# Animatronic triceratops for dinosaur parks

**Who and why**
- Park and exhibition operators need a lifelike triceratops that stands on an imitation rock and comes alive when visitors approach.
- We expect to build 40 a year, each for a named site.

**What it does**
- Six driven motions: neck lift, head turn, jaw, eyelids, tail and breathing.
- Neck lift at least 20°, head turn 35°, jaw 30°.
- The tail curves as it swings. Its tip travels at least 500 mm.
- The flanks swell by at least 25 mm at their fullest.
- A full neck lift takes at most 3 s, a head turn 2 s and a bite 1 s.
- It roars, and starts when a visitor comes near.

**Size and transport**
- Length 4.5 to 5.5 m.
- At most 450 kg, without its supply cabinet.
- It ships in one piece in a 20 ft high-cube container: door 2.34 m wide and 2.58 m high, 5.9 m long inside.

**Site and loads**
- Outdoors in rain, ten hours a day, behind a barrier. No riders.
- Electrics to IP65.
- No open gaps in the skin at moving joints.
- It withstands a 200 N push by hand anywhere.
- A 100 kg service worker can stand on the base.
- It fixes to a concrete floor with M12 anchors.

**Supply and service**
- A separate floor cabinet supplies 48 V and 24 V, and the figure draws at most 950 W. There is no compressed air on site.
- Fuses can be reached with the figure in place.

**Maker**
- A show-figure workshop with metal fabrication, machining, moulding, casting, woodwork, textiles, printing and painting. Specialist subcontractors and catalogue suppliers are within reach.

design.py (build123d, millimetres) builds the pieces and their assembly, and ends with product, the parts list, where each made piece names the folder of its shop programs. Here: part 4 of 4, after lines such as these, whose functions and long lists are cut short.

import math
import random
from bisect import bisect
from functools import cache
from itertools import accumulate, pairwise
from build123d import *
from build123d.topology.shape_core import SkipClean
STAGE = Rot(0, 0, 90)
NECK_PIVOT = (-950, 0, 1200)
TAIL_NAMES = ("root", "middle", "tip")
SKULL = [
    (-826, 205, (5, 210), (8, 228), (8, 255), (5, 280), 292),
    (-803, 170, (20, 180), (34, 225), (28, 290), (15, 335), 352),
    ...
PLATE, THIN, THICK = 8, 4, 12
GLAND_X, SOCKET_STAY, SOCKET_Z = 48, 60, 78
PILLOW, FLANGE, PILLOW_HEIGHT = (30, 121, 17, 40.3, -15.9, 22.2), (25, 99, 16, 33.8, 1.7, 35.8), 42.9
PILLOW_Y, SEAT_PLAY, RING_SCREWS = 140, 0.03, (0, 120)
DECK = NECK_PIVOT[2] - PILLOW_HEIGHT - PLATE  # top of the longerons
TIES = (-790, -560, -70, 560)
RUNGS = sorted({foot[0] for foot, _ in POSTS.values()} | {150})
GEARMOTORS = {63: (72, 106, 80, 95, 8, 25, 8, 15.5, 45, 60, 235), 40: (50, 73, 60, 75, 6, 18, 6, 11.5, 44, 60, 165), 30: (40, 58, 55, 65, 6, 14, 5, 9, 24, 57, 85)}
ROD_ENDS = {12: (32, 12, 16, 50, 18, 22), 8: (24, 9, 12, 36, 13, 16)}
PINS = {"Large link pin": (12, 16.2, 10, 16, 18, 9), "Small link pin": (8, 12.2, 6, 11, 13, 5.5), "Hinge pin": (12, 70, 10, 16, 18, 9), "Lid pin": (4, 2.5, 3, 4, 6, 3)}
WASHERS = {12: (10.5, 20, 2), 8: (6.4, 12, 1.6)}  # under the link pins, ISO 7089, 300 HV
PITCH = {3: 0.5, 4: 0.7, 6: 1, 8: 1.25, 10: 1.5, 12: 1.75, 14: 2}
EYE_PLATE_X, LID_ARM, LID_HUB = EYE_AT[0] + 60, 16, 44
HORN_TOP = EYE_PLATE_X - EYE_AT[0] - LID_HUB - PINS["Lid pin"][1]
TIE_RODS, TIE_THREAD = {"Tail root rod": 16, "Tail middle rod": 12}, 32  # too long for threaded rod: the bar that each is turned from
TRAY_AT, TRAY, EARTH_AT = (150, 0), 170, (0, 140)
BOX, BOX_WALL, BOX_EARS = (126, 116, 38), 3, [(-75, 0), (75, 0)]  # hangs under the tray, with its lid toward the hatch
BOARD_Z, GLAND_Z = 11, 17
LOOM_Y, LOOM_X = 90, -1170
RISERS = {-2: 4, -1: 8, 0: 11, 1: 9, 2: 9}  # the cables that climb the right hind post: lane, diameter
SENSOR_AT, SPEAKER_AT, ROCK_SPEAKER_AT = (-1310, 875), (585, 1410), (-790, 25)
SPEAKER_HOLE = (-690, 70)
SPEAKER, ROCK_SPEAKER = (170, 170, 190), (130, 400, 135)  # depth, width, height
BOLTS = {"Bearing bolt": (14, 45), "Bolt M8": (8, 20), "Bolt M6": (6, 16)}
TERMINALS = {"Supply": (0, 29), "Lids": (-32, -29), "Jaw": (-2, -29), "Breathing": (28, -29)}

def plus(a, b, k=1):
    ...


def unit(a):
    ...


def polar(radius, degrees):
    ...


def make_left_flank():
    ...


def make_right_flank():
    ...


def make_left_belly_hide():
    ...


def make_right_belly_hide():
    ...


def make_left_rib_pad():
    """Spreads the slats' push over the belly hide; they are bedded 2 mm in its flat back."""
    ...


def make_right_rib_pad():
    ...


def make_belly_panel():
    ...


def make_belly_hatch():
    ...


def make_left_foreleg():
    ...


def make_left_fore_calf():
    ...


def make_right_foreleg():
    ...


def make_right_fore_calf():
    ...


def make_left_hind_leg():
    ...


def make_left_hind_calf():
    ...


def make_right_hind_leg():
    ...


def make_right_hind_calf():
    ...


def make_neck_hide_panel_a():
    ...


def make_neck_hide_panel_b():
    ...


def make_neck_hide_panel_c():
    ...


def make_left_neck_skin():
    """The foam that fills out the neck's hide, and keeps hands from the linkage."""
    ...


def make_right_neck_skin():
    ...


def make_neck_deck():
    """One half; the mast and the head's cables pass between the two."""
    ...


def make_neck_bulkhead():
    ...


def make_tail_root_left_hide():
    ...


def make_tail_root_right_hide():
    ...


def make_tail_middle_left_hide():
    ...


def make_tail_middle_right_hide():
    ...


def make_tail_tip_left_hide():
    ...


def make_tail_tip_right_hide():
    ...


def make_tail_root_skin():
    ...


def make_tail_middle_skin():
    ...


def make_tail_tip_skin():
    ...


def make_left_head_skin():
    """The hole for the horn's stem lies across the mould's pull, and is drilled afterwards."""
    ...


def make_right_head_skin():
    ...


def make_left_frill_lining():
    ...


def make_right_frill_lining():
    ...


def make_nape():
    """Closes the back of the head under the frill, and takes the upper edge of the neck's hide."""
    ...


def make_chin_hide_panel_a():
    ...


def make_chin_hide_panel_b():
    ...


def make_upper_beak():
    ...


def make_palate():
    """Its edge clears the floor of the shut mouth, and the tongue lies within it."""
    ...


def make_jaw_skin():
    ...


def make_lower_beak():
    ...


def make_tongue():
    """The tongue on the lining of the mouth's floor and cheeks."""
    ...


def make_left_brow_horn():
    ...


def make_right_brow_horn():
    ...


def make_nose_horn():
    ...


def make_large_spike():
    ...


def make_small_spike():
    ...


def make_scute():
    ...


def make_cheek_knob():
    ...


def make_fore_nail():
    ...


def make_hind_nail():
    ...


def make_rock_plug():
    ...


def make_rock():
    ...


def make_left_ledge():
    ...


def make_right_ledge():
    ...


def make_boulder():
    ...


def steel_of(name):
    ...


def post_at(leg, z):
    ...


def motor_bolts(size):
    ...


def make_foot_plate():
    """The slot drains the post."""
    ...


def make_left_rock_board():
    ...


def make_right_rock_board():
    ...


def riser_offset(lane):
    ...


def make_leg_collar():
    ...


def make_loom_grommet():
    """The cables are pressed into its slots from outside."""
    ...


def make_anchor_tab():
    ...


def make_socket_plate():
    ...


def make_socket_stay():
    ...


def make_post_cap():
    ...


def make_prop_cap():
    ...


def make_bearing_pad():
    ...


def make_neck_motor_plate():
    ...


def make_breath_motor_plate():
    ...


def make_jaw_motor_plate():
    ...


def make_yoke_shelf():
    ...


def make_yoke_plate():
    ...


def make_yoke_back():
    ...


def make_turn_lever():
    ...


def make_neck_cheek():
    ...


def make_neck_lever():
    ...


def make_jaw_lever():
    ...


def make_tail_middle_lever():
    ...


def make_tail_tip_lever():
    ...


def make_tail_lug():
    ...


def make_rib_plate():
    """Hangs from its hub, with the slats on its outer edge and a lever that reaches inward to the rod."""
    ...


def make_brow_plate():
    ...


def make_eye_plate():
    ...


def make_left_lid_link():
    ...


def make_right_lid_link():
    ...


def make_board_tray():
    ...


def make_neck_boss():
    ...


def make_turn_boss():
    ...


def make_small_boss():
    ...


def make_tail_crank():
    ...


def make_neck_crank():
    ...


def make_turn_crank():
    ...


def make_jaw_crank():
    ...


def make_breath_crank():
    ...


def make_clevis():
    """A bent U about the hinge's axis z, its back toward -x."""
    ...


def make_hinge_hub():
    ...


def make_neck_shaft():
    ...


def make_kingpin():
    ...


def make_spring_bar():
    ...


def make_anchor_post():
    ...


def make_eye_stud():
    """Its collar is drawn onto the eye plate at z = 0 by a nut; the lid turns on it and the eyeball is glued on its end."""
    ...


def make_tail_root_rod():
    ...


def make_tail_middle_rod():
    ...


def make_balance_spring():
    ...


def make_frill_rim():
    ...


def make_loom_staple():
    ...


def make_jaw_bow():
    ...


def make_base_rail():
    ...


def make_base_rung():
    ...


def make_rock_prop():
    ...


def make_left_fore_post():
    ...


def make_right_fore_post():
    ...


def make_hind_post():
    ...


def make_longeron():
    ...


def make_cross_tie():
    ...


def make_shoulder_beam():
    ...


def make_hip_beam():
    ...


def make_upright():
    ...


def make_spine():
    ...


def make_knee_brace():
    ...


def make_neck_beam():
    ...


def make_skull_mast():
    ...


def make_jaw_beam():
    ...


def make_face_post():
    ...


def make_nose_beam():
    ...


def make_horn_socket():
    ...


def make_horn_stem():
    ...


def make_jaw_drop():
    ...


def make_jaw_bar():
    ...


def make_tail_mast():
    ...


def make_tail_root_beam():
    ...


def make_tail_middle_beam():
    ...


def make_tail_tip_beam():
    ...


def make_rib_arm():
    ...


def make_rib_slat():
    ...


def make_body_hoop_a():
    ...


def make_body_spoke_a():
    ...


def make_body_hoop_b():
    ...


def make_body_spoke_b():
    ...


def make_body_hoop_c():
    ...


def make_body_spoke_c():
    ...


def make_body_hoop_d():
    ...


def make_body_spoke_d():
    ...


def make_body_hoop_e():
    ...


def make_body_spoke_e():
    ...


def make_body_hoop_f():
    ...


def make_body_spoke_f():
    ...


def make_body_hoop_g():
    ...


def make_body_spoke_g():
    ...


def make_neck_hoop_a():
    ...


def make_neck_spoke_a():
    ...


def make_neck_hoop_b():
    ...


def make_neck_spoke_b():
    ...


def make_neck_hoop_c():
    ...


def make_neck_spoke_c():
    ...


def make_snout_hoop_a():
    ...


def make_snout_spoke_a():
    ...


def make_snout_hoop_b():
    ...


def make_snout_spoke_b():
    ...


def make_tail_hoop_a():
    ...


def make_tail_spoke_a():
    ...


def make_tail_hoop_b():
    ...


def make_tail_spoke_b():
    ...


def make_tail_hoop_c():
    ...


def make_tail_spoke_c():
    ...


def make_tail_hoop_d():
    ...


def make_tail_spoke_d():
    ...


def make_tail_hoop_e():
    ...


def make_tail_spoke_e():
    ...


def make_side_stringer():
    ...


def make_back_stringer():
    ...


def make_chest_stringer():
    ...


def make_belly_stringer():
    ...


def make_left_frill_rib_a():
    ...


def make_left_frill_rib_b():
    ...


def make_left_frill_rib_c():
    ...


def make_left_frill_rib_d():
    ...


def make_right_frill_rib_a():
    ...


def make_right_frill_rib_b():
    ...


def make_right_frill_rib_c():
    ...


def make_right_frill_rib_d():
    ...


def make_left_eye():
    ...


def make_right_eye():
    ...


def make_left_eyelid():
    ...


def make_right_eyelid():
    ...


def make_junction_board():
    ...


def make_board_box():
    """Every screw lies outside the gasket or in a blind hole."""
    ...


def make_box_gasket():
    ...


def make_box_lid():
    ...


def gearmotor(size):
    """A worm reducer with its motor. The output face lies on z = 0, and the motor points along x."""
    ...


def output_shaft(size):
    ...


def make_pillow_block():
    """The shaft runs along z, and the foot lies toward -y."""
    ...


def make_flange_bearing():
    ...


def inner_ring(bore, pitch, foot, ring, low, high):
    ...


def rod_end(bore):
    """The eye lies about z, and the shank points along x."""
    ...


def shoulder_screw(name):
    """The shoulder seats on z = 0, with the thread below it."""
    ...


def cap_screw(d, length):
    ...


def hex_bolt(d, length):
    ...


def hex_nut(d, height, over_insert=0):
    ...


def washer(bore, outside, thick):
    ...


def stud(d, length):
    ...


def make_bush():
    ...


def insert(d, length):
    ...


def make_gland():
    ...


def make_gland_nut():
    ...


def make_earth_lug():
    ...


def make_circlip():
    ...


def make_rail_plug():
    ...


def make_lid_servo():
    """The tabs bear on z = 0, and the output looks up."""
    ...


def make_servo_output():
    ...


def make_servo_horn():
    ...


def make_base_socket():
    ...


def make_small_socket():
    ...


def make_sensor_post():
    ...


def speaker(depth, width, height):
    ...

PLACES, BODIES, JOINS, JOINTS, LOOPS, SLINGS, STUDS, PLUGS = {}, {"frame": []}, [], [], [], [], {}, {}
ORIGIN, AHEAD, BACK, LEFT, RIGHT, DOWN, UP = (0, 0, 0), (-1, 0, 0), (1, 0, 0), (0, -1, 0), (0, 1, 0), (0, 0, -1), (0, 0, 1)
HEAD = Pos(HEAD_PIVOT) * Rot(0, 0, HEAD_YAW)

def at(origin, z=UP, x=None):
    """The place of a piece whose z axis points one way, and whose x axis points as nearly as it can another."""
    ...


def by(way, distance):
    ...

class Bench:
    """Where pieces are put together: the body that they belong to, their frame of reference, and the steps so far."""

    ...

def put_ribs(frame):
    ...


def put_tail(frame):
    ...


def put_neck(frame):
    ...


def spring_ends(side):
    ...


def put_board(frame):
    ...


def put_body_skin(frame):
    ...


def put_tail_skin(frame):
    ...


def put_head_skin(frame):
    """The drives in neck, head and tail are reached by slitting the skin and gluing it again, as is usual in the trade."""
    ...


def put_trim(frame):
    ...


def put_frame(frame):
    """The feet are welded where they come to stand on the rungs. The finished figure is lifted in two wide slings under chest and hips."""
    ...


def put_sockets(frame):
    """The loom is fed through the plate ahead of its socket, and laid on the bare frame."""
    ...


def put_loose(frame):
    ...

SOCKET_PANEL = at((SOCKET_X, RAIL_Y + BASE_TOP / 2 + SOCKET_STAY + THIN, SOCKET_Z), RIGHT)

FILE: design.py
@cache
def put_together():
    frame = Bench("frame", STAGE, [])
    for stage in (put_frame, put_ribs, put_neck, put_tail, put_board, put_sockets, put_body_skin, put_tail_skin, put_head_skin, put_trim, put_loose):
        stage(frame)
    return frame


def placed(name, piece):
    return [place * piece for place in PLACES[name]]


# ---------------------------------------------------------------- parts list
def thread(d, start, end, male=False, pitch=None):
    return {"male": male, "d": d, "pitch": pitch or PITCH[d], "from": list(start), "to": list(end)}


def bought(name, finish, grams, *threads, material="steel"):
    return {"bought": name, "finish": finish, "material": material, "grams": grams, "threads": list(threads)}


def bought_gearmotor(name, size, title, grams, output_grams):
    bolt = GEARMOTORS[size][4]
    return {f"{name} gearmotor": bought(title, "#3d6fa8 paint", grams, *(thread(bolt, (*p, 0), (*p, -2 * bolt)) for p in motor_bolts(size)), material="aluminium"),
            f"{name} output": bought(title, "steel", output_grams)}


def bought_bearing(housing, ring, title, sizes, grams, ring_grams):
    bore, _, _, outside, _, high = sizes
    return {housing: bought(title, "#2f6b4f paint", grams, material="cast iron"),
            ring: bought(title, "steel", ring_grams, *(thread(6, (*polar(outside / 2, 90 + a), high - 4.5), (*polar(bore / 2, 90 + a), high - 4.5)) for a in RING_SCREWS))}

def parts_list():
    made = {
        ("foam", "#76766a rubber"): ("Left flank", "Right flank", "Belly panel", "Belly hatch", "Left belly hide", "Right belly hide", "Left rib pad", "Right rib pad",
                                     *(f"Tail {name} {layer}" for name in TAIL_NAMES for layer in ("skin", "left hide", "right hide"))),
        ("foam", "#867e78 rubber"): ("Left foreleg", "Right foreleg", "Left fore calf", "Right fore calf"),
        ("foam", "#7a766a rubber"): ("Left hind leg", "Right hind leg", "Left hind calf", "Right hind calf"),
        ("foam", "#7e7e6e rubber"): (*(f"Neck hide panel {letter}" for letter in "ABC"), "Left neck skin", "Right neck skin", "Neck deck", "Neck bulkhead"),
        ("foam", "#8b8678 rubber"): ("Left head skin", "Right head skin", "Jaw skin", "Chin hide panel A", "Chin hide panel B",
                                     "Left frill lining", "Right frill lining", "Nape"),
        ("foam", "#bcaca4 rubber"): ("Upper beak", "Lower beak"),
        ("foam", "#7c2f3e rubber"): ("Palate",),
        ("foam", "#9a4050 rubber"): ("Tongue",),
        ("foam", "#d6c4ac rubber"): ("Left brow horn", "Right brow horn"),
        ("foam", "#b09a94 rubber"): ("Nose horn",),
        ("rigid foam", "#86932f rubber"): ("Rock", "Left ledge", "Right ledge"),
        ("foam", "#86932f rubber"): ("Rock plug", "Boulder"),
        ("plywood", "#3f4043 paint"): ("Left rock board", "Right rock board"),
        ("foam", "#9c9a7a rubber"): ("Scute",),
        ("foam", "#cdbfa0 rubber"): ("Large spike",),
        ("foam", "#c0ae98 rubber"): ("Small spike",),
        ("foam", "#9a977f rubber"): ("Cheek knob",),
        ("foam", "#8a858a rubber"): ("Fore nail", "Hind nail"),
        ("resin", "#d9b45a plastic"): ("Left eye", "Right eye"),
        ("PA12", "#8b8678 plastic"): ("Left eyelid", "Right eyelid"),
        ("PA12", "light grey paint"): ("Board box",),
        ("foam", "black rubber"): ("Box gasket", "Leg collar", "Loom grommet"),
        ("spring steel", "zinc steel"): ("Balance spring",),
        ("FR4", "green plastic"): ("Junction board",),
    }
    pieces = {
        **bought_gearmotor("Neck", 63, "worm gearmotor NMRV063 50:1 with a 5:1 planetary stage, servo 48 V 400 W IP65 with absolute encoder and brake", 8500, 700),
        **bought_gearmotor("Turn", 40, "worm gearmotor NMRV040 40:1 with a 4:1 planetary stage, servo 48 V 200 W IP65 with absolute encoder", 4100, 400),
        **bought_gearmotor("Small", 30, "worm gearmotor NMRV030 80:1, brushless motor 24 V 60 W IP65 with driver and absolute encoder", 2300, 200),
        **bought_bearing("Pillow block", "Pillow ring", "pillow block bearing UCP206", PILLOW, 1150, 170),
        **bought_bearing("Flange bearing", "Flange ring", "flange bearing UCFL205", FLANGE, 500, 110),
        **{f"{size} rod end": bought(f"rod end SI{d} T/K ISO 12240-4", "zinc steel", grams, thread(d, (ROD_ENDS[d][3], 0, 0), (ROD_ENDS[d][3] - ROD_ENDS[d][5], 0, 0)))
           for size, d, grams in (("Large", 12, 115), ("Small", 8, 46))},
        **{name: bought(f"shoulder screw {d}x{math.floor(2 * length) / 2:g} M{m}, zinc flake coated, with locking patch", "zinc steel", round(0.0062 * (d * d * length + m * m * deep + head * head * height), 1),
                        thread(m, ORIGIN, (0, 0, -deep), True)) for name, (d, length, m, deep, head, height) in PINS.items()},
        **{name: {"bought": f"ROD M{d}x{length}"} for name, (d, length) in STUDS.items() if name not in TIE_RODS},
        **{name: {"bought": f"ISO4017 M{d}x{length}"} for name, (d, length) in BOLTS.items()},
        "Bearing nut": {"bought": "ISO7040 M14"},
        "Hinge nut": {"bought": "ISO7040 M10"},
        "Large lock nut": {"bought": "ISO4035 M12"},
        "Small lock nut": {"bought": "ISO4035 M8"},
        "Large washer": {"bought": "ISO7089 M10"},
        "Small washer": {"bought": "ISO7089 M6"},
        "Nut M6": {"bought": "ISO7040 M6"},
        "Socket nut": {"bought": "ISO4035 M12x1"},
        "Insert M3": {"bought": "INSERT M3x4"},
        "Insert M4": {"bought": "INSERT M4x8"},
        "Screw M4": {"bought": "ISO4762 M4x8"},
        "Box screw": {"bought": "ISO4762 M4x12"},
        "Set screw": {"bought": "ISO4026 M6x6"},
        "Screw M3": {"bought": "ISO4762 M3x8"},
        "Short screw": {"bought": "ISO4762 M3x6"},
        "Bush": bought("flanged sintered bronze bush ISO 2795 12x16x15", "bronze", 12, material="bronze"),
        "Circlip": {**bought("retaining ring DIN 471 25x1.2, zinc flake coated", "zinc steel", 2, material="spring steel"), "flexible": True},
        "Rail plug": bought("ribbed end plug for square tube 60 x 3", "black plastic", 22, material="HDPE"),
        "Gland": bought("cable gland M16x1.5 with sealing ring, 4 to 10 mm, IP68", "light grey plastic", 6, thread(16, ORIGIN, (0, 0, -8), True, 1.5), material="PA6"),
        "Gland nut": bought("gland lock nut M16x1.5", "nickel", 4, thread(16, ORIGIN, (0, 0, 4), pitch=1.5), material="brass"),
        "Earth lug": bought("toothed ring terminal M6, 2.5 mm2", "nickel", 2, material="copper"),
        "Lid servo": bought("waterproof servo 6 V 2 A 2 Nm", "black plastic", 58, material="PA6"),
        "Servo output": bought("waterproof servo 6 V 2 A 2 Nm", "steel", 2, thread(3, (0, 0, HORN_TOP - 1.5), (0, 0, HORN_TOP - 7.5))),
        "Servo horn": bought("double arm for a 25-tooth spline", "aluminium", 4, *(thread(3, (x, 0, HORN_TOP), (x, 0, HORN_TOP - 4)) for x in (-LID_ARM, LID_ARM)), material="aluminium"),
        "Base socket": bought("keyed flange socket MS3102E32-7P, 7 x 23 A and 28 x 13 A, potted, IP67", "zinc steel", 130, material="zinc"),
        "Small socket": bought("panel socket M12, 4 poles 4 A, IP67", "nickel", 14, thread(12, ORIGIN, (0, 0, -12), True, 1), material="brass"),
        "Sensor post": bought("infrared motion sensor 24 V on its stand, IP65", "black plastic", 450, material="ABS"),
        "Speaker": bought("outdoor loudspeaker 8 ohm 60 W", "black plastic", 3200, material="ABS"),
        "Rock speaker": bought("outdoor loudspeaker 8 ohm 30 W", "black plastic", 1900, material="ABS"),
    }
    plated = (*TIE_RODS, "Eye stud", "Left lid link", "Right lid link", "Horn stem", "Box lid")
    looks = {name: look for look, names in made.items() for name in names}
    for name in sorted(PLACES.keys() - pieces.keys()):
        material, finish = looks.get(name, (steel_of(name), "zinc steel" if name in plated else "#3f4043 paint"))  # weldments are primed against rust
        pieces[name] = {"folder": name.lower().replace(" ", "_"), "material": material, "finish": finish, **({"inside": "black plastic"} if name.endswith(" eye") else {})}
    return pieces


def cable(d, *stretches, finish="black rubber"):
    """Each stretch is a bench, and the points of the cable's way that move with its body."""
    stops = [(bench.body, bench.point(p)) for bench, *points in stretches for p in points]
    ways = [unit(plus(b, a, -1)) for (_, a), (_, b) in pairwise(stops)]
    return {"d": d, "finish": finish, "through": [[body, p, list(unit(plus(a, b)))] for (body, p), a, b in zip(stops, [ways[0], *ways], [*ways, ways[-1]])]}


def cables(frame):
    panel, board, neck, head = frame.on(SOCKET_PANEL), frame.on(at((*TRAY_AT, DECK - GLAND_Z), DOWN, AHEAD)), frame.on(body="neck"), frame.on(HEAD, "head")

    def riser(lane, forward=True):
        """From the base socket, under the rock, up the right hind post and into the torso."""
        around, pin, z = riser_offset(lane), polar(9, 72 * lane), DECK + 36 + 11 * lane
        climb = [plus(post_at("right hind", h), around) for h in (150, 200, 260, 650, 900, 970, 1020)]
        inside = [(594, 390, z - 45), (594, 290, z), (594, 170, z)] + [(590, 95, z), (520, 70, z), (400, 70, z)] * forward
        return [(panel, (*pin, -22), (*pin, -60)), (frame, (660, 570 - 15 * lane, 84), (780, 570 - 15 * lane, 90), *climb, *inside)]

    def plug(joint):
        return (PLUGS[joint][1], by(DOWN, 20), ORIGIN)

    def terminal(name):
        x, y = TERMINALS[name]
        return [(x, math.copysign(out, y), 0) for out in (y, BOX[1] / 2 - 10, BOX[1] / 2 + 26)]

    def over_neck(side, lift=0):
        """Through the staples on the truss, and in a slack loop over the neck's shaft."""
        return [(frame, *((x, side * LOOM_Y, DECK + 22 + lift) for x in TIES[2::-1]), (-880, side * 104, DECK + 110 + lift)),
                (neck, (-1030, side * 104, DECK + 110 + lift), (LOOM_X, side * 100, NECK_PIVOT[2] - 4 + lift))]

    return [
        cable(RISERS[0], *riser(0), (frame, (TIES[2], LOOM_Y, DECK + 38), (-170, 110, DECK + 4), (-330, 165, 1040), (-430, 160, 935)), plug("neck lift")),
        cable(RISERS[1], *riser(1), (frame, (150, 85, DECK + 40)), *over_neck(1), (neck, (-1225, 135, 1170)), plug("head turn")),
        cable(RISERS[2], *riser(2, False), (frame, (594, 100, 1280), (594, 100, 1420), (645, 135, 1485)), plug("tail wag")),
        cable(RISERS[-1], *riser(-1), (frame, (300, 110, DECK + 24), (225, 145, DECK - 8), (170, 135, DECK - 22)), (board, *terminal("Supply")[::-1])),
        cable(RISERS[-2], *riser(-2), (frame, (270, 135, DECK + 16), (TRAY_AT[0] + 45, EARTH_AT[1], DECK + THIN + 3), (TRAY_AT[0] + 20, EARTH_AT[1], DECK + THIN + 3)), finish="#8fb51e rubber"),
        cable(6, (board, *terminal("Breathing")), (frame, (105, -135, DECK - 45), (45, -110, 990)), plug("breathing")),
        cable(6, (board, *terminal("Jaw")), (frame, (130, -130, DECK - 17), (85, -145, DECK - 2), (30, -115, DECK + 22)), *over_neck(-1), (neck, (-1400, -104, 1230), (-1500, -110, 1330)),
              (head, (10, -60, -5), *((-4, -24.4, z) for z in (25, 45, 72, 88)), (-45, -70, 104), (-100, -112, 100), (-150, -140, 120)), plug("jaw")),
        cable(4, (board, *terminal("Lids")), (frame, (150, -142, DECK - 17), (88, -158, DECK), (30, -125, DECK + 30)), *over_neck(-1, 8), (neck, (-1400, -92, 1240), (-1490, -90, 1335)),
              (head, (30, -50, -5), (5, -23.5, 40), (5, -23.5, 85), (28, -28, 130), (36, 0, 175), (26, 34, 250), (-20, 72, 279)), plug("blink")),
        cable(5, (panel, (0, 0, -22), (0, 0, -60)), (frame, (540, 480, 70), (150, 120, 68), (RUNGS[1], SPEAKER_HOLE[1], 70), (*SPEAKER_HOLE, 115), (*SPEAKER_HOLE, 170),
                                                     *((ROCK_SPEAKER_AT[0] + ROCK_SPEAKER[0] / 2 + gap, SPEAKER_HOLE[1], 205) for gap in (8, 0)))),
        *(cable(3, (panel, (side * 4, 0, -22), (side * 12, 0, -40), (side * (GLAND_X - 8), 0, -40), (side * GLAND_X, 0, -12))) for side in (-1, 1)),
        cable(5, (panel, (-GLAND_X, 0, 14), (-GLAND_X, 0, 90)), (frame, (400, 960, 3), (-400, 930, 3), (-1000, 900, 3), (SENSOR_AT[0] + 90, SENSOR_AT[1], 4), (SENSOR_AT[0] + 48, SENSOR_AT[1], 4))),
        cable(6, (panel, (GLAND_X, 0, 14), (GLAND_X, 0, 90)), (frame, (630, 1020, 4), (610, 1200, 4), (SPEAKER_AT[0], SPEAKER_AT[1] - SPEAKER[1] / 2, 20))),
    ]


if __name__ == "__main__":
    figure = put_together()
    assembly = Compound(children=[
        *placed("Neck hide panel A", make_neck_hide_panel_a()),  # Neck hide panel A
        *placed("Neck hide panel B", make_neck_hide_panel_b()),  # Neck hide panel B
        *placed("Neck hide panel C", make_neck_hide_panel_c()),  # Neck hide panel C
        *placed("Chin hide panel A", make_chin_hide_panel_a()),  # Chin hide panel A
        *placed("Chin hide panel B", make_chin_hide_panel_b()),  # Chin hide panel B
        *placed("Left belly hide", make_left_belly_hide()),  # Left belly hide
        *placed("Right belly hide", make_right_belly_hide()),  # Right belly hide
        *placed("Tail root left hide", make_tail_root_left_hide()),  # Tail root left hide
        *placed("Tail root right hide", make_tail_root_right_hide()),  # Tail root right hide
        *placed("Tail middle left hide", make_tail_middle_left_hide()),  # Tail middle left hide
        *placed("Tail middle right hide", make_tail_middle_right_hide()),  # Tail middle right hide
        *placed("Tail tip left hide", make_tail_tip_left_hide()),  # Tail tip left hide
        *placed("Tail tip right hide", make_tail_tip_right_hide()),  # Tail tip right hide
        *placed("Longeron", make_longeron()),  # Longeron
        *placed("Cross tie", make_cross_tie()),  # Cross tie
        *placed("Upright", make_upright()),  # Upright
        *placed("Spine", make_spine()),  # Spine
        *placed("Spring bar", make_spring_bar()),  # Spring bar
        *placed("Knee brace", make_knee_brace()),  # Knee brace
        *placed("Body spoke A", make_body_spoke_a()),  # Body spoke A
        *placed("Body hoop A", make_body_hoop_a()),  # Body hoop A
        *placed("Body spoke B", make_body_spoke_b()),  # Body spoke B
        *placed("Body hoop B", make_body_hoop_b()),  # Body hoop B
        *placed("Body spoke C", make_body_spoke_c()),  # Body spoke C
        *placed("Body hoop C", make_body_hoop_c()),  # Body hoop C
        *placed("Body spoke D", make_body_spoke_d()),  # Body spoke D
        *placed("Body hoop D", make_body_hoop_d()),  # Body hoop D
        *placed("Body spoke E", make_body_spoke_e()),  # Body spoke E
        *placed("Body hoop E", make_body_hoop_e()),  # Body hoop E
        *placed("Body spoke F", make_body_spoke_f()),  # Body spoke F
        *placed("Body hoop F", make_body_hoop_f()),  # Body hoop F
        *placed("Body spoke G", make_body_spoke_g()),  # Body spoke G
        *placed("Body hoop G", make_body_hoop_g()),  # Body hoop G
        *placed("Back stringer", make_back_stringer()),  # Back stringer
        *placed("Chest stringer", make_chest_stringer()),  # Chest stringer
        *placed("Belly stringer", make_belly_stringer()),  # Belly stringer
        *placed("Side stringer", make_side_stringer()),  # Side stringer
        *placed("Shoulder beam", make_shoulder_beam()),  # Shoulder beam
        *placed("Hip beam", make_hip_beam()),  # Hip beam
        *placed("Post cap", make_post_cap()),  # Post cap
        *placed("Left fore post", make_left_fore_post()),  # Left fore post
        *placed("Foot plate", make_foot_plate()),  # Foot plate
        *placed("Right fore post", make_right_fore_post()),  # Right fore post
        *placed("Hind post", make_hind_post()),  # Hind post
        *placed("Bearing pad", make_bearing_pad()),  # Bearing pad
        *placed("Rib arm", make_rib_arm()),  # Rib arm
        *placed("Clevis", make_clevis()),  # Clevis
        *placed("Neck motor plate", make_neck_motor_plate()),  # Neck motor plate
        *placed("Breath motor plate", make_breath_motor_plate()),  # Breath motor plate
        *placed("Yoke back", make_yoke_back()),  # Yoke back
        *placed("Yoke shelf", make_yoke_shelf()),  # Yoke shelf
        *placed("Yoke plate", make_yoke_plate()),  # Yoke plate
        *placed("Anchor post", make_anchor_post()),  # Anchor post
        *placed("Board tray", make_board_tray()),  # Board tray
        *placed("Loom staple", make_loom_staple()),  # Loom staple
        *placed("Small gearmotor", gearmotor(30)),  # Small gearmotor
        *placed("Small output", output_shaft(30)),  # Small output
        *placed("Bolt M6", hex_bolt(*BOLTS["Bolt M6"])),  # Bolt M6
        *placed("Small boss", make_small_boss()),  # Small boss
        *placed("Breath crank", make_breath_crank()),  # Breath crank
        *placed("Set screw", stud(6, 6)),  # Set screw
        *placed("Hinge hub", make_hinge_hub()),  # Hinge hub
        *placed("Rib plate", make_rib_plate()),  # Rib plate
        *placed("Rib slat", make_rib_slat()),  # Rib slat
        *placed("Bush", make_bush()),  # Bush
        *placed("Hinge pin", shoulder_screw("Hinge pin")),  # Hinge pin
        *placed("Hinge nut", hex_nut(10, 8.4, 11.4)),  # Hinge nut
        *placed("Breath rod", stud(*STUDS["Breath rod"])),  # Breath rod
        *placed("Small lock nut", hex_nut(8, 4)),  # Small lock nut
        *placed("Small rod end", rod_end(8)),  # Small rod end
        *placed("Small washer", washer(*WASHERS[8])),  # Small washer
        *placed("Small link pin", shoulder_screw("Small link pin")),  # Small link pin
        *placed("Neck beam", make_neck_beam()),  # Neck beam
        *placed("Neck spoke B", make_neck_spoke_b()),  # Neck spoke B
        *placed("Neck hoop B", make_neck_hoop_b()),  # Neck hoop B
        *placed("Neck spoke A", make_neck_spoke_a()),  # Neck spoke A
        *placed("Neck hoop A", make_neck_hoop_a()),  # Neck hoop A
        *placed("Neck spoke C", make_neck_spoke_c()),  # Neck spoke C
        *placed("Neck hoop C", make_neck_hoop_c()),  # Neck hoop C
        *placed("Neck lever", make_neck_lever()),  # Neck lever
        *placed("Neck cheek", make_neck_cheek()),  # Neck cheek
        *placed("Neck shaft", make_neck_shaft()),  # Neck shaft
        *placed("Flange bearing", make_flange_bearing()),  # Flange bearing
        *placed("Flange ring", inner_ring(*FLANGE)),  # Flange ring
        *placed("Bearing bolt", hex_bolt(*BOLTS["Bearing bolt"])),  # Bearing bolt
        *placed("Bearing nut", hex_nut(14, 12.8, 17)),  # Bearing nut
        *placed("Turn gearmotor", gearmotor(40)),  # Turn gearmotor
        *placed("Turn output", output_shaft(40)),  # Turn output
        *placed("Turn boss", make_turn_boss()),  # Turn boss
        *placed("Turn crank", make_turn_crank()),  # Turn crank
        *placed("Pillow block", make_pillow_block()),  # Pillow block
        *placed("Pillow ring", inner_ring(*PILLOW)),  # Pillow ring
        *placed("Neck gearmotor", gearmotor(63)),  # Neck gearmotor
        *placed("Neck output", output_shaft(63)),  # Neck output
        *placed("Bolt M8", hex_bolt(*BOLTS["Bolt M8"])),  # Bolt M8
        *placed("Neck boss", make_neck_boss()),  # Neck boss
        *placed("Neck crank", make_neck_crank()),  # Neck crank
        *placed("Neck rod", stud(*STUDS["Neck rod"])),  # Neck rod
        *placed("Large lock nut", hex_nut(12, 6)),  # Large lock nut
        *placed("Large rod end", rod_end(12)),  # Large rod end
        *placed("Large washer", washer(*WASHERS[12])),  # Large washer
        *placed("Large link pin", shoulder_screw("Large link pin")),  # Large link pin
        *placed("Balance spring", make_balance_spring()),  # Balance spring
        *placed("Kingpin", make_kingpin()),  # Kingpin
        *placed("Turn lever", make_turn_lever()),  # Turn lever
        *placed("Skull mast", make_skull_mast()),  # Skull mast
        *placed("Jaw beam", make_jaw_beam()),  # Jaw beam
        *placed("Face post", make_face_post()),  # Face post
        *placed("Nose beam", make_nose_beam()),  # Nose beam
        *placed("Brow plate", make_brow_plate()),  # Brow plate
        *placed("Eye plate", make_eye_plate()),  # Eye plate
        *placed("Jaw motor plate", make_jaw_motor_plate()),  # Jaw motor plate
        *placed("Snout spoke A", make_snout_spoke_a()),  # Snout spoke A
        *placed("Snout hoop A", make_snout_hoop_a()),  # Snout hoop A
        *placed("Snout spoke B", make_snout_spoke_b()),  # Snout spoke B
        *placed("Snout hoop B", make_snout_hoop_b()),  # Snout hoop B
        *placed("Horn socket", make_horn_socket()),  # Horn socket
        *placed("Left frill rib A", make_left_frill_rib_a()),  # Left frill rib A
        *placed("Left frill rib B", make_left_frill_rib_b()),  # Left frill rib B
        *placed("Left frill rib C", make_left_frill_rib_c()),  # Left frill rib C
        *placed("Left frill rib D", make_left_frill_rib_d()),  # Left frill rib D
        *placed("Right frill rib A", make_right_frill_rib_a()),  # Right frill rib A
        *placed("Right frill rib B", make_right_frill_rib_b()),  # Right frill rib B
        *placed("Right frill rib C", make_right_frill_rib_c()),  # Right frill rib C
        *placed("Right frill rib D", make_right_frill_rib_d()),  # Right frill rib D
        *placed("Frill rim", make_frill_rim()),  # Frill rim
        *placed("Lid servo", make_lid_servo()),  # Lid servo
        *placed("Servo output", make_servo_output()),  # Servo output
        *placed("Screw M3", cap_screw(3, 8)),  # Screw M3
        *placed("Servo horn", make_servo_horn()),  # Servo horn
        *placed("Short screw", cap_screw(3, 6)),  # Short screw
        *placed("Eye stud", make_eye_stud()),  # Eye stud
        *placed("Nut M6", hex_nut(6, 5.2, 7)),  # Nut M6
        *placed("Left eyelid", make_left_eyelid()),  # Left eyelid
        *placed("Insert M3", insert(3, 4)),  # Insert M3
        *placed("Left lid link", make_left_lid_link()),  # Left lid link
        *placed("Lid pin", shoulder_screw("Lid pin")),  # Lid pin
        *placed("Left eye", make_left_eye()),  # Left eye
        *placed("Right eyelid", make_right_eyelid()),  # Right eyelid
        *placed("Right lid link", make_right_lid_link()),  # Right lid link
        *placed("Right eye", make_right_eye()),  # Right eye
        *placed("Jaw drop", make_jaw_drop()),  # Jaw drop
        *placed("Jaw bar", make_jaw_bar()),  # Jaw bar
        *placed("Jaw bow", make_jaw_bow()),  # Jaw bow
        *placed("Jaw lever", make_jaw_lever()),  # Jaw lever
        *placed("Jaw crank", make_jaw_crank()),  # Jaw crank
        *placed("Jaw rod", stud(*STUDS["Jaw rod"])),  # Jaw rod
        *placed("Circlip", make_circlip()),  # Circlip
        *placed("Turn rod", stud(*STUDS["Turn rod"])),  # Turn rod
        *placed("Tail mast", make_tail_mast()),  # Tail mast
        *placed("Tail crank", make_tail_crank()),  # Tail crank
        *placed("Tail root beam", make_tail_root_beam()),  # Tail root beam
        *placed("Tail spoke A", make_tail_spoke_a()),  # Tail spoke A
        *placed("Tail hoop A", make_tail_hoop_a()),  # Tail hoop A
        *placed("Tail spoke B", make_tail_spoke_b()),  # Tail spoke B
        *placed("Tail hoop B", make_tail_hoop_b()),  # Tail hoop B
        *placed("Tail lug", make_tail_lug()),  # Tail lug
        *placed("Tail middle beam", make_tail_middle_beam()),  # Tail middle beam
        *placed("Tail spoke C", make_tail_spoke_c()),  # Tail spoke C
        *placed("Tail hoop C", make_tail_hoop_c()),  # Tail hoop C
        *placed("Tail spoke D", make_tail_spoke_d()),  # Tail spoke D
        *placed("Tail hoop D", make_tail_hoop_d()),  # Tail hoop D
        *placed("Tail middle lever", make_tail_middle_lever()),  # Tail middle lever
        *placed("Tail tip beam", make_tail_tip_beam()),  # Tail tip beam
        *placed("Tail spoke E", make_tail_spoke_e()),  # Tail spoke E
        *placed("Tail hoop E", make_tail_hoop_e()),  # Tail hoop E
        *placed("Tail tip lever", make_tail_tip_lever()),  # Tail tip lever
        *placed("Tail rod", stud(*STUDS["Tail rod"])),  # Tail rod
        *placed("Tail root rod", make_tail_root_rod()),  # Tail root rod
        *placed("Tail middle rod", make_tail_middle_rod()),  # Tail middle rod
        *placed("Earth lug", make_earth_lug()),  # Earth lug
        *placed("Board box", make_board_box()),  # Board box
        *placed("Insert M4", insert(4, 8)),  # Insert M4
        *placed("Gland", make_gland()),  # Gland
        *placed("Gland nut", make_gland_nut()),  # Gland nut
        *placed("Junction board", make_junction_board()),  # Junction board
        *placed("Box gasket", make_box_gasket()),  # Box gasket
        *placed("Screw M4", cap_screw(4, 8)),  # Screw M4
        *placed("Box lid", make_box_lid()),  # Box lid
        *placed("Box screw", cap_screw(4, 12)),  # Box screw
        *placed("Left rib pad", make_left_rib_pad()),  # Left rib pad
        *placed("Right rib pad", make_right_rib_pad()),  # Right rib pad
        *placed("Nape", make_nape()),  # Nape
        *placed("Belly panel", make_belly_panel()),  # Belly panel
        *placed("Belly hatch", make_belly_hatch()),  # Belly hatch
        *placed("Leg collar", make_leg_collar()),  # Leg collar
        *placed("Loom grommet", make_loom_grommet()),  # Loom grommet
        *placed("Left foreleg", make_left_foreleg()),  # Left foreleg
        *placed("Right foreleg", make_right_foreleg()),  # Right foreleg
        *placed("Left hind leg", make_left_hind_leg()),  # Left hind leg
        *placed("Right hind leg", make_right_hind_leg()),  # Right hind leg
        *placed("Left fore calf", make_left_fore_calf()),  # Left fore calf
        *placed("Right fore calf", make_right_fore_calf()),  # Right fore calf
        *placed("Left hind calf", make_left_hind_calf()),  # Left hind calf
        *placed("Right hind calf", make_right_hind_calf()),  # Right hind calf
        *placed("Left flank", make_left_flank()),  # Left flank
        *placed("Right flank", make_right_flank()),  # Right flank
        *placed("Neck deck", make_neck_deck()),  # Neck deck
        *placed("Neck bulkhead", make_neck_bulkhead()),  # Neck bulkhead
        *placed("Left neck skin", make_left_neck_skin()),  # Left neck skin
        *placed("Right neck skin", make_right_neck_skin()),  # Right neck skin
        *placed("Tail root skin", make_tail_root_skin()),  # Tail root skin
        *placed("Tail middle skin", make_tail_middle_skin()),  # Tail middle skin
        *placed("Tail tip skin", make_tail_tip_skin()),  # Tail tip skin
        *placed("Jaw skin", make_jaw_skin()),  # Jaw skin
        *placed("Lower beak", make_lower_beak()),  # Lower beak
        *placed("Tongue", make_tongue()),  # Tongue
        *placed("Left head skin", make_left_head_skin()),  # Left head skin
        *placed("Right head skin", make_right_head_skin()),  # Right head skin
        *placed("Palate", make_palate()),  # Palate
        *placed("Upper beak", make_upper_beak()),  # Upper beak
        *placed("Nose horn", make_nose_horn()),  # Nose horn
        *placed("Left frill lining", make_left_frill_lining()),  # Left frill lining
        *placed("Horn stem", make_horn_stem()),  # Horn stem
        *placed("Left brow horn", make_left_brow_horn()),  # Left brow horn
        *placed("Right frill lining", make_right_frill_lining()),  # Right frill lining
        *placed("Right brow horn", make_right_brow_horn()),  # Right brow horn
        *placed("Large spike", make_large_spike()),  # Large spike
        *placed("Small spike", make_small_spike()),  # Small spike
        *placed("Cheek knob", make_cheek_knob()),  # Cheek knob
        *placed("Fore nail", make_fore_nail()),  # Fore nail
        *placed("Hind nail", make_hind_nail()),  # Hind nail
        *placed("Scute", make_scute()),  # Scute
        *placed("Base rail", make_base_rail()),  # Base rail
        *placed("Base rung", make_base_rung()),  # Base rung
        *placed("Rail plug", make_rail_plug()),  # Rail plug
        *placed("Rock prop", make_rock_prop()),  # Rock prop
        *placed("Prop cap", make_prop_cap()),  # Prop cap
        *placed("Anchor tab", make_anchor_tab()),  # Anchor tab
        *placed("Socket stay", make_socket_stay()),  # Socket stay
        *placed("Socket plate", make_socket_plate()),  # Socket plate
        *placed("Base socket", make_base_socket()),  # Base socket
        *placed("Small socket", make_small_socket()),  # Small socket
        *placed("Socket nut", hex_nut(12, 6)),  # Socket nut
        *placed("Left rock board", make_left_rock_board()),  # Left rock board
        *placed("Right rock board", make_right_rock_board()),  # Right rock board
        *placed("Rock", make_rock()),  # Rock
        *placed("Left ledge", make_left_ledge()),  # Left ledge
        *placed("Right ledge", make_right_ledge()),  # Right ledge
        *placed("Rock speaker", speaker(*ROCK_SPEAKER)),  # Rock speaker
        *placed("Boulder", make_boulder()),  # Boulder
        *placed("Rock plug", make_rock_plug()),  # Rock plug
        *placed("Sensor post", make_sensor_post()),  # Sensor post
        *placed("Speaker", speaker(*SPEAKER)),  # Speaker
    ])

    product = {
        "name": "Animatronic triceratops",
        "yearly": 40,
        "pieces": parts_list(),
        "bodies": BODIES,
        # Bolts, set screws and screws without a lock nut are set with threadlocker, and brass inserts are melted in, not pressed
        "joins": JOINS,
        "joints": JOINTS,
        "loops": LOOPS,
        "slings": SLINGS,  # the hides, each glued to two bodies
        # N m rated, N m peak and degrees a second at the joint, in mid-stroke; toward the ends the cranks give more torque and less speed.
        # The gearmotors give 160, 45 and 7 N m at 12, 19 and 37 rpm.
        "drives": [{"joint": joint, "by": PLUGS[joint][0], "rated": rated, "peak": peak, "speed": speed, "brake": joint == "neck lift"}
                   for joint, rated, peak, speed in (("neck lift", 620, 900, 16), ("head turn", 120, 180, 40), ("jaw", 20, 30, 70),
                                                     ("blink", 0.8, 2, 350), ("tail wag", 200, 300, 23), ("breathing", 70, 105, 20))],
        "tools": [{"on": "Upper beak-1", "at": figure.on(HEAD).point((SKULL[0][0], 0, 250)), "payload_kg": 0}],
        "springs": [{"copy": f"Balance spring-{k + 1}", "from": ["neck", figure.point(spring_ends(side)[0])], "to": ["frame", figure.point(spring_ends(side)[1])]}
                    for k, side in enumerate((-1, 1))],
        # Rails, all from the floor cabinet (110 or 220 V) through the base socket; the cabinet's stop button drops a contactor in both:
        #   48 V, through three servo drives in the cabinet, which is set to let them draw 13 A together: neck motor 10 A (limited to 15), head and tail motors 5 A each (limited to 7),
        #     each by one hybrid cable that also holds its encoder pair, and the neck's the 24 V 0.4 A of its brake, switched by its drive;
        #   24 V 8 A to the junction board: F1 jaw motor 3 A, F2 breathing motor 3 A (drivers and encoders are in the motors,
        #     commands pass through the board), F3 a 6 V 2 A converter for the lid servo;
        #   24 V 30 mA and its signal to the infrared sensor, and the amplifier's 8 ohm lines to both speakers; earth to a stud of its own on the frame.
        # The cabinet is a unit of its own and is not drawn; nor are the ties that hold the loom to staples and posts
        "cables": cables(figure),
        "order": figure.steps,
        "show": [
            {"move": {"neck lift": -13, "head turn": -20, "jaw": -29, "tail wag": 8, "breathing": 8}, "seconds": 1.3},
            {"move": {"blink": 90}, "seconds": 0.3},
            {"move": {"blink": 0}, "seconds": 0.3},
            {"move": {"neck lift": -2, "head turn": -40, "jaw": -20, "tail wag": 16, "breathing": 0}, "seconds": 1.2},
            {"move": {"neck lift": 10, "head turn": -20, "jaw": 6, "tail wag": 5, "breathing": 8}, "seconds": 1.2},
            {"move": {"neck lift": 6, "head turn": -4, "jaw": 3, "tail wag": -4, "breathing": 3}, "seconds": 1},
            {"move": {"neck lift": 0, "head turn": 0, "jaw": 0, "tail wag": 0, "breathing": 0}, "seconds": 0.9},
        ],
        "beside": ["Sensor post-1", "Speaker-1"],
        # The mass is an estimate for figures of this size. IP65 is the rating of main drives, sensor and sockets; junction box, lid servo and speakers are to be tested for it.
        # Over them the skin is closed but for narrow gaps inside the mouth and round the eyelids; what condenses inside drains at the belly.
        "spec": {"grams": 350000, "volts": 48, "watts": 950, "ip": 65},
    }
